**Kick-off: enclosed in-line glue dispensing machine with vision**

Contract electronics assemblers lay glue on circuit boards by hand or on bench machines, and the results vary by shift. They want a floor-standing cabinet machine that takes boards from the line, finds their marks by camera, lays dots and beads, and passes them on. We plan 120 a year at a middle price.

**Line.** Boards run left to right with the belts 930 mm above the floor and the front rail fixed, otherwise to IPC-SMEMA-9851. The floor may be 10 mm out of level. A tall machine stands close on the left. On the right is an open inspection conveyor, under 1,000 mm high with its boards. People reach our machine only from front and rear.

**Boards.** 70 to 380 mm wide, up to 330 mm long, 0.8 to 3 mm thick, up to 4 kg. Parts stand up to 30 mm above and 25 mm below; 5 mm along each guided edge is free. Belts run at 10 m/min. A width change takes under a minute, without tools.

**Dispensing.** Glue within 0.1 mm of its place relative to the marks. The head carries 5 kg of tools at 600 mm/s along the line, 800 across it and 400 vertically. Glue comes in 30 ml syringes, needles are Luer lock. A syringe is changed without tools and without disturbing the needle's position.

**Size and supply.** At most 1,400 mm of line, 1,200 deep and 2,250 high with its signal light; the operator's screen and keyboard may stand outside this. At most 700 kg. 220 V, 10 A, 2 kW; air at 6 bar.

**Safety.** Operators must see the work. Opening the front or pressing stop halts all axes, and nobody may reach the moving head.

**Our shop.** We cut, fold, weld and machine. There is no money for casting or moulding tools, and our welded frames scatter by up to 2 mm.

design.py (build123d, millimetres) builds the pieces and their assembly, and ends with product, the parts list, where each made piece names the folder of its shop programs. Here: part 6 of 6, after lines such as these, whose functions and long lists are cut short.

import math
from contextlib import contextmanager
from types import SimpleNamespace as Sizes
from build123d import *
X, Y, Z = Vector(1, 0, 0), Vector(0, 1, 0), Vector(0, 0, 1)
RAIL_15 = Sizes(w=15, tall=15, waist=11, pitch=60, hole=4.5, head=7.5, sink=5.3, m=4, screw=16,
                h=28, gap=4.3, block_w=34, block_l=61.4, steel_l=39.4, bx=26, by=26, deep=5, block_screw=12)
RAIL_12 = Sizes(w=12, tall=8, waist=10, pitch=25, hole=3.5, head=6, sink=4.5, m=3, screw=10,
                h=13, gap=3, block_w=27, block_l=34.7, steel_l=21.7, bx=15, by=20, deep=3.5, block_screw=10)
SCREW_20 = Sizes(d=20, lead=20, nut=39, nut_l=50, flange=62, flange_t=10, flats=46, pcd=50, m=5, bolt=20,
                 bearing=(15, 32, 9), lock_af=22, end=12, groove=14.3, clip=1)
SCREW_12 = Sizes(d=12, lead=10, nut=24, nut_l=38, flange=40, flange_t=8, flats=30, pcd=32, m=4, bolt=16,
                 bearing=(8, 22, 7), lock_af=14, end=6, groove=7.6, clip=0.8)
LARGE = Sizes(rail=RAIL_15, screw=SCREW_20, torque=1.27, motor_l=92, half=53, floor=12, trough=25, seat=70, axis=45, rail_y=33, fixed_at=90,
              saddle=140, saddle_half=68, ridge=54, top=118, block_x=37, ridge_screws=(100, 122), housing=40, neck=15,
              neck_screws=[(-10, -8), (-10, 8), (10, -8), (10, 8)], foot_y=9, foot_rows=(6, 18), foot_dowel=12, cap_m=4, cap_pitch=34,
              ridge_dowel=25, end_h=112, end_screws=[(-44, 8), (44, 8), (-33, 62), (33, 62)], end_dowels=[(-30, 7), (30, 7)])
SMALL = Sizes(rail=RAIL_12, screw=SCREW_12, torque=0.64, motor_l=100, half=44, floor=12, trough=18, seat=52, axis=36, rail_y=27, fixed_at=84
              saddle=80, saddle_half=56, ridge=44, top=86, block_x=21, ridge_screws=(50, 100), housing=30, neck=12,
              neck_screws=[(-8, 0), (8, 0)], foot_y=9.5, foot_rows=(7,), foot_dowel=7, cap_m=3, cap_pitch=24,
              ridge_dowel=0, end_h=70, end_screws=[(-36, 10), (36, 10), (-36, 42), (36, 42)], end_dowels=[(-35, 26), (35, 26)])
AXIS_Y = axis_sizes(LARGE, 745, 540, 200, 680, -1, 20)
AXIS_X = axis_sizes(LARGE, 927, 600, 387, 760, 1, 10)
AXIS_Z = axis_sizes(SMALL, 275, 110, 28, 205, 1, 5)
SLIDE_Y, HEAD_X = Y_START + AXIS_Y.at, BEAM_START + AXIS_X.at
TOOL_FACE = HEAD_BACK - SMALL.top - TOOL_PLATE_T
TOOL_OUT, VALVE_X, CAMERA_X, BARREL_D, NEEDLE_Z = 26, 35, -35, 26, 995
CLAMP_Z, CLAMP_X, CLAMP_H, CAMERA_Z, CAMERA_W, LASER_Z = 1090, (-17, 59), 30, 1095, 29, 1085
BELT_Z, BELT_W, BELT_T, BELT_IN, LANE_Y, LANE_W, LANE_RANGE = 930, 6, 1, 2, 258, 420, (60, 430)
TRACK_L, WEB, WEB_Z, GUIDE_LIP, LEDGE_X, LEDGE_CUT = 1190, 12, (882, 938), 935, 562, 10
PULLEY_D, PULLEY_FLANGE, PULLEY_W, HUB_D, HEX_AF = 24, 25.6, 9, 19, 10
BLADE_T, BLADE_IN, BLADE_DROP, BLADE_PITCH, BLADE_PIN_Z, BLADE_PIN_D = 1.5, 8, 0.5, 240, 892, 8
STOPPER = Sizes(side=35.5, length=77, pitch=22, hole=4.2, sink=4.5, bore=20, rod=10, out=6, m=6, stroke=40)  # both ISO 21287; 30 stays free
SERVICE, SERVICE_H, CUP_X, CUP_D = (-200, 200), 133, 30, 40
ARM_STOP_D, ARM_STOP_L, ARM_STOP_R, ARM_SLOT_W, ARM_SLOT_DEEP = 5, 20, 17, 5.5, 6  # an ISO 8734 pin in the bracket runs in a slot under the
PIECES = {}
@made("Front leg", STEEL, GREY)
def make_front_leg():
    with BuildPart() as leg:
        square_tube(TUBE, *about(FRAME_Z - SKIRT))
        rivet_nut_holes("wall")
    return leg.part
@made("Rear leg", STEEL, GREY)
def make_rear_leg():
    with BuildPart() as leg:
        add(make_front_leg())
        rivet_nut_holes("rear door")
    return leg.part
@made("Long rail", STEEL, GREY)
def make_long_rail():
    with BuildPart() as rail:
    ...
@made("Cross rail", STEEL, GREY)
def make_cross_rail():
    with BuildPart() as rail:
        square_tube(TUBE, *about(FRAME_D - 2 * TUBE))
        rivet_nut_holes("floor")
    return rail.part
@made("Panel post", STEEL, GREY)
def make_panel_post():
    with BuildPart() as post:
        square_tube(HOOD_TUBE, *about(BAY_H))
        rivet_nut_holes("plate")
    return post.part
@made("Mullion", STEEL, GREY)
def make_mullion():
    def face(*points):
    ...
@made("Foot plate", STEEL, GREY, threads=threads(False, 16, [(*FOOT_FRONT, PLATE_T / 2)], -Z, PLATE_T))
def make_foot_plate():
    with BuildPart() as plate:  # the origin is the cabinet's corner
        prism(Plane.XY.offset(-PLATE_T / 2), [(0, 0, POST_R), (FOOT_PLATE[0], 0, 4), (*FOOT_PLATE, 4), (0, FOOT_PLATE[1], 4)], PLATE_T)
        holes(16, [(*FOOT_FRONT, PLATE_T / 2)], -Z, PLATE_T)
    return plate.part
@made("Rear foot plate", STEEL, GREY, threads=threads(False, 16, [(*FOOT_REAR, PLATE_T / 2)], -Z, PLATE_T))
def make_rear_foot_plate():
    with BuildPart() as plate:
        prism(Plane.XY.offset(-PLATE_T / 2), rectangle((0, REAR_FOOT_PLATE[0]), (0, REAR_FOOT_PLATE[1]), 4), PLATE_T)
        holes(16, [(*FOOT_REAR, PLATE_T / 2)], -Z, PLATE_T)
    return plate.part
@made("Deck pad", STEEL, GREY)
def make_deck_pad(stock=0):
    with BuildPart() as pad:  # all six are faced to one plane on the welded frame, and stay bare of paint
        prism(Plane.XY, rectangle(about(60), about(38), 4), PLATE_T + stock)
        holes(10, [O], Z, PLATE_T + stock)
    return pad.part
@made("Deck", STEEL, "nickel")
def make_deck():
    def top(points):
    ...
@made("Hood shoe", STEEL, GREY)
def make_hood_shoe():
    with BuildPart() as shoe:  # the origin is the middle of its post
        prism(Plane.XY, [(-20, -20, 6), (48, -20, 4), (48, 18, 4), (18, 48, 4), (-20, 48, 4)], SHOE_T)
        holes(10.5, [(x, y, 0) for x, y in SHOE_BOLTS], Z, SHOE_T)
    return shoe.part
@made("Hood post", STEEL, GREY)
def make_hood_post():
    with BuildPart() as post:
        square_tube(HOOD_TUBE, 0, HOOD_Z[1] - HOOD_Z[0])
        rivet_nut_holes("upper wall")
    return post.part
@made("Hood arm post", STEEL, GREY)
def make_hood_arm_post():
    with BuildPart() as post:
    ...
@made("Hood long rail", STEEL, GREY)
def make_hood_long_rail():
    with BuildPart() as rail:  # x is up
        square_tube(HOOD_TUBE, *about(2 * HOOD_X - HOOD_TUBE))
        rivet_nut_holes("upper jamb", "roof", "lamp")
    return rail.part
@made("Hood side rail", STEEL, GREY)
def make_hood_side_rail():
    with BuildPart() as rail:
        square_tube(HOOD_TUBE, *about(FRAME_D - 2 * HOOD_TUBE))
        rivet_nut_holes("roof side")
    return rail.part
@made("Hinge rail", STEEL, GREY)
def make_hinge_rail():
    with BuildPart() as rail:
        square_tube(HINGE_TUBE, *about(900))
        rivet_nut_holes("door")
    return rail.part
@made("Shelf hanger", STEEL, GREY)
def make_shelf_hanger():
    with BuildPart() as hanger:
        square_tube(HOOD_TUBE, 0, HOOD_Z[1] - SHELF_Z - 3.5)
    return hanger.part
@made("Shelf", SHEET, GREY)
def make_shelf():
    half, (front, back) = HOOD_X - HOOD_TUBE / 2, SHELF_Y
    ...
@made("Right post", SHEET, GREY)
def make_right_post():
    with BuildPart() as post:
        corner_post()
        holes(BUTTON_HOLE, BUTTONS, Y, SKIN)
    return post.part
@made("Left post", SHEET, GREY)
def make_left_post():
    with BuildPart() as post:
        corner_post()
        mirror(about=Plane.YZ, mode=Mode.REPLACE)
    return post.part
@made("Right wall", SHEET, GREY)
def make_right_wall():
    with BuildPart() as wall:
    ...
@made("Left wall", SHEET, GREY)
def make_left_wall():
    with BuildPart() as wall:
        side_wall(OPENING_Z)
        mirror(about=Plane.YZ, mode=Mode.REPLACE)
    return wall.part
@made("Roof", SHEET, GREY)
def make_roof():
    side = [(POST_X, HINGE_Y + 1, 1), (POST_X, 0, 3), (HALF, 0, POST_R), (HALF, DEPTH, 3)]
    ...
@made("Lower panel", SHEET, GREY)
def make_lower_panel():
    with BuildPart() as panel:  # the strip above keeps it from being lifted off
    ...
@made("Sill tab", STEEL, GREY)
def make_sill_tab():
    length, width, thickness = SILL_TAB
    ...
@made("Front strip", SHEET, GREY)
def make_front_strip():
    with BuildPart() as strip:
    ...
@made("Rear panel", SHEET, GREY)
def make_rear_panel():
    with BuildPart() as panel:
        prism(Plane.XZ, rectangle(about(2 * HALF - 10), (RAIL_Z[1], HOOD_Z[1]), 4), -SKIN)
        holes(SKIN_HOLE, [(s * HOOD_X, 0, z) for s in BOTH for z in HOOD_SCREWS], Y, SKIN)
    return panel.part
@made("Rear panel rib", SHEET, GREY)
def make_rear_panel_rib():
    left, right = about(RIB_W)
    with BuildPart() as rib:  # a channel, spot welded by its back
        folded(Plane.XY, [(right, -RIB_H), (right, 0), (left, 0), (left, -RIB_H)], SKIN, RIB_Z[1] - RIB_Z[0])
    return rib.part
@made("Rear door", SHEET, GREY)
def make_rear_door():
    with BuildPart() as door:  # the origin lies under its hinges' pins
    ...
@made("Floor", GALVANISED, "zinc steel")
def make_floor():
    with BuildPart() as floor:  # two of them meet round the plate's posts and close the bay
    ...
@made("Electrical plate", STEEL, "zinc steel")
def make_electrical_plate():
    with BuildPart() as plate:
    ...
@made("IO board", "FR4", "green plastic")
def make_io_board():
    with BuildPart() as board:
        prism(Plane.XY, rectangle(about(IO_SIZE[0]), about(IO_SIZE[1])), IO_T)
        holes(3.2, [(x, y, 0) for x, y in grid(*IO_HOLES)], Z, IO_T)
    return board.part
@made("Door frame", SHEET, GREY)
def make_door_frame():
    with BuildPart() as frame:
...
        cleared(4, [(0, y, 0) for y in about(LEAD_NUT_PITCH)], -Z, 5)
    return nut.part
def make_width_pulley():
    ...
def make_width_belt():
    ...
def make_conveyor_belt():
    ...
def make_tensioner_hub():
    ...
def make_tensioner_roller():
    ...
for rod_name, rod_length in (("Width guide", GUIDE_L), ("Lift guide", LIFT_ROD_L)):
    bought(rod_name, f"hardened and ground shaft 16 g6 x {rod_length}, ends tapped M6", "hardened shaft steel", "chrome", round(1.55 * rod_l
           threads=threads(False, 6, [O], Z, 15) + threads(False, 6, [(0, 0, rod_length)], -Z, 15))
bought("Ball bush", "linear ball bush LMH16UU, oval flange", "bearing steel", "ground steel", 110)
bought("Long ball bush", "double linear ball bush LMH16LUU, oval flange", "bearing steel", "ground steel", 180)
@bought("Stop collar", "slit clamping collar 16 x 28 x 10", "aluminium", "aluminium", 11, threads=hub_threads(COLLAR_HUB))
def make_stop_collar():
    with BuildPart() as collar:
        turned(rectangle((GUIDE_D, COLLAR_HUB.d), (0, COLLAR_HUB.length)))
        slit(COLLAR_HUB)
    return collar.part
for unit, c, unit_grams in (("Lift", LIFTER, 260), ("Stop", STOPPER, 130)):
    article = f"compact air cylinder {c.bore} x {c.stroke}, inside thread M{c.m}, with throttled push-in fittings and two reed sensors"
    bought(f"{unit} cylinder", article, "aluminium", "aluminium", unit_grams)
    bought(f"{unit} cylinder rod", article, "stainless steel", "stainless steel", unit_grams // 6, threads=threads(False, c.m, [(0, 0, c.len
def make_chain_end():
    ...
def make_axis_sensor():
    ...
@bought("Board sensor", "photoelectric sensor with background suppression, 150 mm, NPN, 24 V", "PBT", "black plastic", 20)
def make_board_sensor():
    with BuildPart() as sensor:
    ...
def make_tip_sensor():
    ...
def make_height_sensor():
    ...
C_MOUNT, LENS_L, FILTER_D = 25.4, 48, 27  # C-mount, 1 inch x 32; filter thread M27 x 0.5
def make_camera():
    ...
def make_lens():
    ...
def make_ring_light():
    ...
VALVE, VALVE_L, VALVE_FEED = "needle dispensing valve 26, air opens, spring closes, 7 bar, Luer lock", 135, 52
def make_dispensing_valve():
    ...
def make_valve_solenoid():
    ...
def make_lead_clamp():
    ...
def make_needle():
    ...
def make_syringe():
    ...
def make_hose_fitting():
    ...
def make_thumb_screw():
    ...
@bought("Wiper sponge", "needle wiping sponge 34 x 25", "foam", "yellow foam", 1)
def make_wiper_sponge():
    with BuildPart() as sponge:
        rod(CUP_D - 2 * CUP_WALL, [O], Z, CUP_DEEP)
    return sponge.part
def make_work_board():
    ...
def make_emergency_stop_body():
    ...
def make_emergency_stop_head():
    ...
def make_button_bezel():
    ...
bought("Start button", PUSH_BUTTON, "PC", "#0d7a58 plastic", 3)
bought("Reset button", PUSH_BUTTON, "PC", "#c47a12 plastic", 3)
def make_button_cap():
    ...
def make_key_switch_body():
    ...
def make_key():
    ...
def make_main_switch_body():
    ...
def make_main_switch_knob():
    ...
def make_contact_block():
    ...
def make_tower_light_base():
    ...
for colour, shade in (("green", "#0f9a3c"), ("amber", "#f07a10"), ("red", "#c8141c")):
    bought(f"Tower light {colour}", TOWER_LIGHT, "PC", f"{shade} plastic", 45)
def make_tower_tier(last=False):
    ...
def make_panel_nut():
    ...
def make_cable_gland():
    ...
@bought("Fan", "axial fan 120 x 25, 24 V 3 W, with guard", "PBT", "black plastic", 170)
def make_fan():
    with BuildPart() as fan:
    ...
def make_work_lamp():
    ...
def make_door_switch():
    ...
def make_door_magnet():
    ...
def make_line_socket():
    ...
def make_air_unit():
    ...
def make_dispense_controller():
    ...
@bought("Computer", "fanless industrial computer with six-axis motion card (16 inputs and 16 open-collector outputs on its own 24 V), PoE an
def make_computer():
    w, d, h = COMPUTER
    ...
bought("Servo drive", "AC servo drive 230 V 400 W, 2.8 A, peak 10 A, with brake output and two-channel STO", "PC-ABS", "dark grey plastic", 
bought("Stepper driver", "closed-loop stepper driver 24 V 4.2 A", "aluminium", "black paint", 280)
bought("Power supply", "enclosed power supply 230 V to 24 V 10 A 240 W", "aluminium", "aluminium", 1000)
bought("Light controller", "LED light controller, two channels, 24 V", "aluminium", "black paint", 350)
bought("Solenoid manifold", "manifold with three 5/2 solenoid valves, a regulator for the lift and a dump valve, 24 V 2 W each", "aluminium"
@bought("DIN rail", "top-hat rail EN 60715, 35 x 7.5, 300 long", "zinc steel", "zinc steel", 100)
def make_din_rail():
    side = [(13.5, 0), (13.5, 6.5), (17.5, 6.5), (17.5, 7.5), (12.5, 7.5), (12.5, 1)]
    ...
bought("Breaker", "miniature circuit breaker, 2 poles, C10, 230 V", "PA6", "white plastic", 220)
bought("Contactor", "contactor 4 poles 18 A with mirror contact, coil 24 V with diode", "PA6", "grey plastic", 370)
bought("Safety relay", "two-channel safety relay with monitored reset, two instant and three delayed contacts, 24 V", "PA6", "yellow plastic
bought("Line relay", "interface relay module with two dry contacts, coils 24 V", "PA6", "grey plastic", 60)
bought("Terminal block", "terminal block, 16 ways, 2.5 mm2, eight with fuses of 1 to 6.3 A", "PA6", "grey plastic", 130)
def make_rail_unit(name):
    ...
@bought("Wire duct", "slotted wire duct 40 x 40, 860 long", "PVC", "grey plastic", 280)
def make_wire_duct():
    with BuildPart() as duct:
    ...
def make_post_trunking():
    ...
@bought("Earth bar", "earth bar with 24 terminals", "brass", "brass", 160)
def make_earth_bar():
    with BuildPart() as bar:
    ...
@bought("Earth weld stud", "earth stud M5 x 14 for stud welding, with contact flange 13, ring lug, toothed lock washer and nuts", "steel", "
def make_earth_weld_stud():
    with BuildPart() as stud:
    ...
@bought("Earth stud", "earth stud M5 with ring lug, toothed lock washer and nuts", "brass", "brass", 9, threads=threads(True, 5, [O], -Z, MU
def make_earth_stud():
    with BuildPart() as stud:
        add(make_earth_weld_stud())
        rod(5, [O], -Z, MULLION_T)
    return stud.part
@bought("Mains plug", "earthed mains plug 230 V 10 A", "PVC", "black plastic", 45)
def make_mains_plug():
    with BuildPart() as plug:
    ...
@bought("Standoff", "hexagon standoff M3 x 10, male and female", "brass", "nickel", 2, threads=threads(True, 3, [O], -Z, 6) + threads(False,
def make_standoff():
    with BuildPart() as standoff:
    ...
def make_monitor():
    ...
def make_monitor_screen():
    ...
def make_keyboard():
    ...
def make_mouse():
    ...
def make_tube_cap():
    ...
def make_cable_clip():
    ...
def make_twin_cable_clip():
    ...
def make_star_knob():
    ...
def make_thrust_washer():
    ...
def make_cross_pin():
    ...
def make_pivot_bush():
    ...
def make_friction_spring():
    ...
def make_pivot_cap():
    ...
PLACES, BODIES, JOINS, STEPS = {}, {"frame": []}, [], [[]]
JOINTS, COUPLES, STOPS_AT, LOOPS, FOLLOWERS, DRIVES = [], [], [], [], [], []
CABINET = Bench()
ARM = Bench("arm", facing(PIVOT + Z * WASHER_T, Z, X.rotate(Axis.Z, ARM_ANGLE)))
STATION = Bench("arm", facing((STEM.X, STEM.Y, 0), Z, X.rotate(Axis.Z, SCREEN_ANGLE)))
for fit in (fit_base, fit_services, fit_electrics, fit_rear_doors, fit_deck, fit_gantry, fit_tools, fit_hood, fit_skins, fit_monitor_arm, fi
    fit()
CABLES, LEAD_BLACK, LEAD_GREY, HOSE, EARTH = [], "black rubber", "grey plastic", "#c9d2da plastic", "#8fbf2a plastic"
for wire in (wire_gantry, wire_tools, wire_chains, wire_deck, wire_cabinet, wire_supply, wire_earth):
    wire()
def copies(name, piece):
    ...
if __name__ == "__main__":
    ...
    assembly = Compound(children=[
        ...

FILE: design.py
        *copies("Circlip", make_circlip(SCREW_20)),  # Circlip
        *copies("Width pulley", make_width_pulley()),  # Width pulley
        *copies("Width belt", make_width_belt()),  # Width belt
        *copies("Conveyor belt", make_conveyor_belt()),  # Conveyor belt
        *copies("Stepper coupling", make_stepper_coupling()),  # Stepper coupling
        *copies("Stepper spacer", make_stepper_spacer()),  # Stepper spacer
        *copies("Stepper motor", make_stepper_motor()),  # Stepper motor
        *copies("Stepper shaft", make_stepper_shaft()),  # Stepper shaft
        *copies("Dowel", make_dowel()),  # Dowel
        *copies("Y rail", make_profile_rail(AXIS_Y)),  # Y rail
        *copies("Y guide block", make_guide_block(RAIL_15)),  # Y guide block
        *copies("Y ball screw", make_ball_screw(AXIS_Y)),  # Y ball screw
        *copies("Y ball nut", make_ball_nut(SCREW_20)),  # Y ball nut
        *copies("Buffer", make_buffer(SCREW_20)),  # Buffer
        *copies("Bearing 7002 inner", make_bearing("7002", inner=True)),  # Bearing 7002 inner
        *copies("Bearing 7002 outer", make_bearing("7002", inner=False)),  # Bearing 7002 outer
        *copies("Lock nut", make_lock_nut(SCREW_20)),  # Lock nut
        *copies("Screw coupling", make_screw_coupling(SCREW_20)),  # Screw coupling
        *copies("Bearing 6002 inner", make_bearing("6002", inner=True)),  # Bearing 6002 inner
        *copies("Bearing 6002 outer", make_bearing("6002", inner=False)),  # Bearing 6002 outer
        *copies("Servo motor", make_servo_case(LARGE.motor_l)),  # Servo motor
        *copies("Servo rotor", make_servo_rotor()),  # Servo rotor
        *copies("Axis sensor", make_axis_sensor()),  # Axis sensor
        *copies("X rail", make_profile_rail(AXIS_X)),  # X rail
        *copies("X ball screw", make_ball_screw(AXIS_X)),  # X ball screw
        *copies("X ball nut", make_ball_nut(SCREW_20)),  # X ball nut
        *copies("X guide block", make_guide_block(RAIL_15)),  # X guide block
        *copies("Z rail", make_profile_rail(AXIS_Z)),  # Z rail
        *copies("Z ball screw", make_ball_screw(AXIS_Z)),  # Z ball screw
        *copies("Z ball nut", make_ball_nut(SCREW_12)),  # Z ball nut
        *copies("Z buffer", make_buffer(SCREW_12)),  # Z buffer

        *copies("Bearing 708 inner", make_bearing("708", inner=True)),  # Bearing 708 inner
        *copies("Bearing 708 outer", make_bearing("708", inner=False)),  # Bearing 708 outer
        *copies("Z lock nut", make_lock_nut(SCREW_12)),  # Z lock nut
        *copies("Z screw coupling", make_screw_coupling(SCREW_12)),  # Z screw coupling
        *copies("Z circlip", make_circlip(SCREW_12)),  # Z circlip
        *copies("Z guide block", make_guide_block(RAIL_12)),  # Z guide block
        *copies("Z servo motor", make_servo_case(SMALL.motor_l)),  # Z servo motor
        *copies("Z servo rotor", make_servo_rotor()),  # Z servo rotor
        *copies("Chain end", make_chain_end()),  # Chain end
        *copies("Wall grommet", make_wall_grommet()),  # Wall grommet
        *copies("Dispensing valve", make_dispensing_valve()),  # Dispensing valve
        *copies("Syringe", make_syringe()),  # Syringe
        *copies("Thumb screw", make_thumb_screw()),  # Thumb screw
        *copies("Needle", make_needle()),  # Needle
        *copies("Hose fitting", make_hose_fitting()),  # Hose fitting
        *copies("Camera", make_camera()),  # Camera
        *copies("Lens", make_lens()),  # Lens
        *copies("Ring light", make_ring_light()),  # Ring light
        *copies("Height sensor", make_height_sensor()),  # Height sensor
        *copies("Dispense controller", make_dispense_controller()),  # Dispense controller
        *copies("Work lamp", make_work_lamp()),  # Work lamp
        *copies("Main switch body", make_main_switch_body()),  # Main switch body
        *copies("Main switch knob", make_main_switch_knob()),  # Main switch knob
        *copies("Contact block", make_contact_block()),  # Contact block
        *copies("Cable gland", make_cable_gland()),  # Cable gland
        *copies("Panel nut", make_panel_nut()),  # Panel nut
        *copies("Air unit", make_air_unit()),  # Air unit
        *copies("Emergency stop body", make_emergency_stop_body()),  # Emergency stop body
        *copies("Emergency stop head", make_emergency_stop_head()),  # Emergency stop head
        *copies("Button bezel", make_button_bezel()),  # Button bezel
        *copies("Start button", make_button_cap()),  # Start button
        *copies("Reset button", make_button_cap()),  # Reset button
        *copies("Key switch body", make_key_switch_body()),  # Key switch body
        *copies("Key", make_key()),  # Key
        *copies("Door buffer", make_door_buffer()),  # Door buffer
        *copies("Door switch", make_door_switch()),  # Door switch
        *copies("Tower light green", make_tower_tier()),  # Tower light green
        *copies("Tower light amber", make_tower_tier()),  # Tower light amber
        *copies("Tower light red", make_tower_tier(last=True)),  # Tower light red
        *copies("Tower light base", make_tower_light_base()),  # Tower light base
        *copies("Thrust washer", make_thrust_washer()),  # Thrust washer
        *copies("Pivot bush", make_pivot_bush()),  # Pivot bush
        *copies("Friction spring", make_friction_spring()),  # Friction spring
        *copies("Pivot cap", make_pivot_cap()),  # Pivot cap
        *copies("Cable clip", make_cable_clip()),  # Cable clip
        *copies("Twin cable clip", make_twin_cable_clip()),  # Twin cable clip
        *copies("Tube cap", make_tube_cap()),  # Tube cap
        *copies("Monitor", make_monitor()),  # Monitor
        *copies("Monitor screen", make_monitor_screen()),  # Monitor screen
        *copies("Star knob", make_star_knob()),  # Star knob
        *copies("Keyboard", make_keyboard()),  # Keyboard
        *copies("Mouse", make_mouse()),  # Mouse
        *copies("Weld stud", make_weld_stud()),  # Weld stud
        *copies("Door magnet", make_door_magnet()),  # Door magnet
        *copies("Stud washer", make_stud_washer()),  # Stud washer
        *copies("Gas spring stud", make_gas_spring_stud()),  # Gas spring stud
        *copies("Gas spring rod", make_gas_spring_rod()),  # Gas spring rod
        *copies("Gas spring tube", make_gas_spring_tube()),  # Gas spring tube
        *copies("Grease nipple", make_grease_nipple()),  # Grease nipple
        *copies("Slot washer", make_slot_washer()),  # Slot washer
        *copies("Tensioner hub", make_tensioner_hub()),  # Tensioner hub
        *copies("Tensioner roller", make_tensioner_roller()),  # Tensioner roller
        *copies("Tip sensor", make_tip_sensor()),  # Tip sensor
        *copies("Valve solenoid", make_valve_solenoid()),  # Valve solenoid
        *copies("Lead clamp", make_lead_clamp()),  # Lead clamp
        *copies("Mullion grommet", make_mullion_grommet()),  # Mullion grommet
        *copies("Wall shim", make_wall_shim()),  # Wall shim
        *copies("Hook stud", make_hook_stud()),  # Hook stud
        *copies("Line socket", make_line_socket()),  # Line socket
        *copies("Post trunking", make_post_trunking()),  # Post trunking
        *copies("Cross pin", make_cross_pin()),  # Cross pin
        *copies("Line relay", make_rail_unit("Line relay")),  # Line relay
        *copies("Arm stop pin", make_dowel(ARM_STOP_D, ARM_STOP_L)),  # Arm stop pin
        *copies("Nut M5", make_nut(5)),  # Nut M5
        *copies("Work board", make_work_board()),  # Work board
        *copies("Button screw M4x10", make_screw(BUTTON, 4, 10)),  # Button screw M4x10
        *copies("Button screw M4x10, thread lock", make_screw(BUTTON, 4, 10)),  # Button screw M4x10, thread lock
        *copies("Button screw M4x35", make_screw(BUTTON, 4, 35)),  # Button screw M4x35
        *copies("Button screw M4x6", make_screw(BUTTON, 4, 6)),  # Button screw M4x6
        *copies("Button screw M4x8", make_screw(BUTTON, 4, 8)),  # Button screw M4x8
        *copies("Button screw M4x8, thread lock", make_screw(BUTTON, 4, 8)),  # Button screw M4x8, thread lock
        *copies("Button screw M5x10", make_screw(BUTTON, 5, 10)),  # Button screw M5x10
        *copies("Button screw M5x12", make_screw(BUTTON, 5, 12)),  # Button screw M5x12
        *copies("Button screw M5x16", make_screw(BUTTON, 5, 16)),  # Button screw M5x16
        *copies("Button screw M5x20", make_screw(BUTTON, 5, 20)),  # Button screw M5x20
        *copies("Button screw M5x8", make_screw(BUTTON, 5, 8)),  # Button screw M5x8
        *copies("Button screw M6x10, thread lock", make_screw(BUTTON, 6, 10)),  # Button screw M6x10, thread lock
        *copies("Button screw M6x16", make_screw(BUTTON, 6, 16)),  # Button screw M6x16
        *copies("Button screw M8x16, thread lock", make_screw(BUTTON, 8, 16)),  # Button screw M8x16, thread lock
        *copies("Cap screw M10x30", make_screw(CAP, 10, 30)),  # Cap screw M10x30
        *copies("Cap screw M3x10, thread lock", make_screw(CAP, 3, 10)),  # Cap screw M3x10, thread lock
        *copies("Cap screw M3x16, thread lock", make_screw(CAP, 3, 16)),  # Cap screw M3x16, thread lock
        *copies("Cap screw M3x25", make_screw(CAP, 3, 25)),  # Cap screw M3x25
        *copies("Cap screw M3x25, thread lock", make_screw(CAP, 3, 25)),  # Cap screw M3x25, thread lock
        *copies("Cap screw M3x6", make_screw(CAP, 3, 6)),  # Cap screw M3x6
        *copies("Cap screw M3x8", make_screw(CAP, 3, 8)),  # Cap screw M3x8
        *copies("Cap screw M3x8, thread lock", make_screw(CAP, 3, 8)),  # Cap screw M3x8, thread lock
        *copies("Cap screw M4x10", make_screw(CAP, 4, 10)),  # Cap screw M4x10
        *copies("Cap screw M4x10, thread lock", make_screw(CAP, 4, 10)),  # Cap screw M4x10, thread lock
        *copies("Cap screw M4x12", make_screw(CAP, 4, 12)),  # Cap screw M4x12
        *copies("Cap screw M4x12, thread lock", make_screw(CAP, 4, 12)),  # Cap screw M4x12, thread lock
        *copies("Cap screw M4x16", make_screw(CAP, 4, 16)),  # Cap screw M4x16
        *copies("Cap screw M4x16, thread lock", make_screw(CAP, 4, 16)),  # Cap screw M4x16, thread lock
        *copies("Cap screw M4x20, thread lock", make_screw(CAP, 4, 20)),  # Cap screw M4x20, thread lock
        *copies("Cap screw M4x25, thread lock", make_screw(CAP, 4, 25)),  # Cap screw M4x25, thread lock
        *copies("Cap screw M4x30, thread lock", make_screw(CAP, 4, 30)),  # Cap screw M4x30, thread lock
        *copies("Cap screw M4x80", make_screw(CAP, 4, 80)),  # Cap screw M4x80
        *copies("Cap screw M5x16", make_screw(CAP, 5, 16)),  # Cap screw M5x16
        *copies("Cap screw M5x16, thread lock", make_screw(CAP, 5, 16)),  # Cap screw M5x16, thread lock
        *copies("Cap screw M5x20", make_screw(CAP, 5, 20)),  # Cap screw M5x20
        *copies("Cap screw M5x20, thread lock", make_screw(CAP, 5, 20)),  # Cap screw M5x20, thread lock
        *copies("Cap screw M5x25, thread lock", make_screw(CAP, 5, 25)),  # Cap screw M5x25, thread lock
        *copies("Cap screw M5x55", make_screw(CAP, 5, 55)),  # Cap screw M5x55
        *copies("Cap screw M5x60", make_screw(CAP, 5, 60)),  # Cap screw M5x60
        *copies("Cap screw M6x16, thread lock", make_screw(CAP, 6, 16)),  # Cap screw M6x16, thread lock
        *copies("Cap screw M6x20", make_screw(CAP, 6, 20)),  # Cap screw M6x20
        *copies("Cap screw M6x20, thread lock", make_screw(CAP, 6, 20)),  # Cap screw M6x20, thread lock
        *copies("Cap screw M6x30", make_screw(CAP, 6, 30)),  # Cap screw M6x30
        *copies("Cap screw M6x40", make_screw(CAP, 6, 40)),  # Cap screw M6x40
        *copies("Cap screw M6x40, thread lock", make_screw(CAP, 6, 40)),  # Cap screw M6x40, thread lock
        *copies("Cap screw M8x16", make_screw(CAP, 8, 16)),  # Cap screw M8x16
        *copies("Cap screw M8x20", make_screw(CAP, 8, 20)),  # Cap screw M8x20
        *copies("Cap screw M8x35", make_screw(CAP, 8, 35)),  # Cap screw M8x35
        *copies("Countersunk screw M4x12", make_screw(FLUSH, 4, 12)),  # Countersunk screw M4x12
        *copies("Countersunk screw M4x12, thread lock", make_screw(FLUSH, 4, 12)),  # Countersunk screw M4x12, thread lock
        *copies("Countersunk screw M5x10", make_screw(FLUSH, 5, 10)),  # Countersunk screw M5x10
        *copies("Countersunk screw M5x12", make_screw(FLUSH, 5, 12)),  # Countersunk screw M5x12
        *copies("Countersunk screw M5x16", make_screw(FLUSH, 5, 16)),  # Countersunk screw M5x16
        *copies("Low cap screw M5x16, thread lock", make_screw(LOW, 5, 16)),  # Low cap screw M5x16, thread lock
        *copies("Low cap screw M5x30, thread lock", make_screw(LOW, 5, 30)),  # Low cap screw M5x30, thread lock
        *copies("Set screw M4x4, thread lock", make_screw(GRUB, 4, 4)),  # Set screw M4x4, thread lock
        *copies("Set screw M4x6, thread lock", make_screw(GRUB, 4, 6)),  # Set screw M4x6, thread lock
        *copies("Set screw M6x12", make_screw(GRUB, 6, 12)),  # Set screw M6x12
        *copies("Set screw M6x8", make_screw(GRUB, 6, 8)),  # Set screw M6x8
    ])

    TIP = Vector(HEAD_X + VALVE_X, TOOL_FACE - TOOL_OUT, NEEDLE_Z)
    FEED, FOCUS, DOWN = 430, CAMERA_Z - LENS_L - 105 - GUIDE_LIP, NEEDLE_Z - 0.4 - GUIDE_LIP  # to the work stop; the lens 105 and the needle 0.4 over the clamped board
    LIFT = BLADE_GAP + BLADE_DROP
    TURNS = round(360 * FEED / (math.pi * (PULLEY_D + BELT_T)))

    MARKS = [(-165, -70), (155, 280)]  # X and Y with the camera over the board's two marks
    PURGE = (SERVICE[0] - CUP_X - TIP.X, SERVICE[1] - TIP.Y, 50)  # X, Y and Z with the needle over the purge cup
    BEAD = [(60, 250), (-220, 250), (-220, -40), (60, -40)]  # X and Y with the needle at the corners of the bead
    product = {
        "name": "Cabinet vision glue dispensing robot",
        "yearly": 120,
        "pieces": PIECES,
        "bodies": BODIES,
        "joins": JOINS,
        "joints": JOINTS,
        "stops": STOPS_AT,
        "loops": LOOPS,
        "couples": COUPLES,
        "followers": FOLLOWERS,
        "drives": DRIVES,
        "tools": [{"on": "Needle-1", "at": list(TIP), "payload_kg": 5}],
        # 220 V, 10 A: plug, gland, main switch, breaker; from there to the computer, the 24 V supply and the three servo drives
        # 24 V, 10 A: power supply, fused terminals; from there to the I/O boards, safety relay, light controller, height sensor, fans, monitor and the servo drives' inputs
        # 24 V switched twice, by the safety relay and the contactor: both stepper drivers (4.2 A each, one runs at a time), the Z brake and the manifold's dump valve
        # X, Y motors (2.8 A, peak 8.4 A) and Z motor (1.6 A): servo drives 1, 3, 2, each by a power lead with an earth core, an encoder lead and a lead for home and limit switches;
        #   X passes the Y chain, Z both chains; the Z brake is fed through its drive's brake output, in the power lead
        # Belt and width steppers with encoders: stepper drivers 1 and 2, one lead each through the deck; the width homes on its rear collar at a quarter of its current
        # Motion card: X, Y, Z, belt and width on five of its six axes; one ribbon to each I/O board, whose outputs are off unless the card pulls them low
        # I/O board 1 inputs: three board sensors, start button, safety relay, key, air pressure, one spare; outputs: three tower tiers (buzzer with red), three solenoids,
        #   dispense trigger, lamp; the trigger's lead also feeds the dispense controller, which times the solenoid on the tool plate
        # I/O board 2 inputs: entry stop down, lift down and up, work stop down, the tip sensor's two beams, board available from up the line, ready from down the line;
        #   outputs: the line relay's two dry contacts (ready, board available), the lamps of start and reset, four spare
        # Camera: the computer's PoE port; height sensor: its RS-485 port; ring light: light controller
        # Air, 5 bar: air unit, dump valve; from there to both stops, at 2 bar to the lift (110 N on the board), and by the dispense controller to the syringe and the valve's solenoid
        # The stop button and the door switch open the safety relay on two channels. It stops the servo drives at once, and 0.1 s later opens both STO channels of each
        #   and the switched 24 V, until the reset button is pressed with the contactor's mirror contact closed
        # Nothing bridges the door switch: the key only unlocks teaching and editing, which are done by the camera with the window shut
        # The earth bar bonds the plate, the frame, the deck, each skin and door, the servo drives, the power supply, the computer, and through the chains the beam and the head
        "cables": CABLES,
        "order": STEPS[0],
        "carries": [{"on": ["Conveyor rail-1", "Conveyor rail-2"], "newtons": 40}, {"on": ["Keyboard tray-1"], "newtons": 50}],
        "spec": {"grams": 550000, "volts": 220, "watts": 2000, "mates": [["Monitor plate-1", "VESA 100"]],
                 "flows": [{"of": "glue", "bar": 5, "in": list(TIP + Vector(-16, 0, VALVE_FEED)), "out": list(TIP + Z * 22), "bore": 1.5}]},
        "show": [{"move": {"door": 80}, "seconds": 0.9},
                 {"move": {"door": 0}, "seconds": 0.9},
                 {"move": {"reset": 4}, "seconds": 0.1},
                 {"move": {"reset": 0, "start": 4}, "seconds": 0.1},
                 {"move": {"start": 0}, "seconds": 0.1},
                 {"move": {"feed": FEED / 2, "conveyor": TURNS / 2, "work stop": STOPPER.stroke, "X": PURGE[0], "Y": PURGE[1], "Z": PURGE[2]}, "seconds": 1.3, "steady": True},
                 {"move": {"feed": FEED, "conveyor": TURNS, "X": MARKS[0][0], "Y": MARKS[0][1], "Z": FOCUS}, "seconds": 1.3, "steady": True},
                 {"move": {"lift": LIFT}, "seconds": 0.2},
                 {"move": {"X": MARKS[1][0], "Y": MARKS[1][1]}, "seconds": 0.85},
                 {"move": {"X": BEAD[0][0], "Y": BEAD[0][1], "Z": DOWN}, "seconds": 0.3},
                 *[{"move": {"X": x, "Y": y}, "seconds": 0.5, "steady": True} for x, y in BEAD[1:] + BEAD[:1]],
                 {"move": {"Z": 0, "lift": 0, "work stop": 0}, "seconds": 0.6},
                 {"move": {"X": 0, "Y": 0}, "seconds": 0.3}],
    }
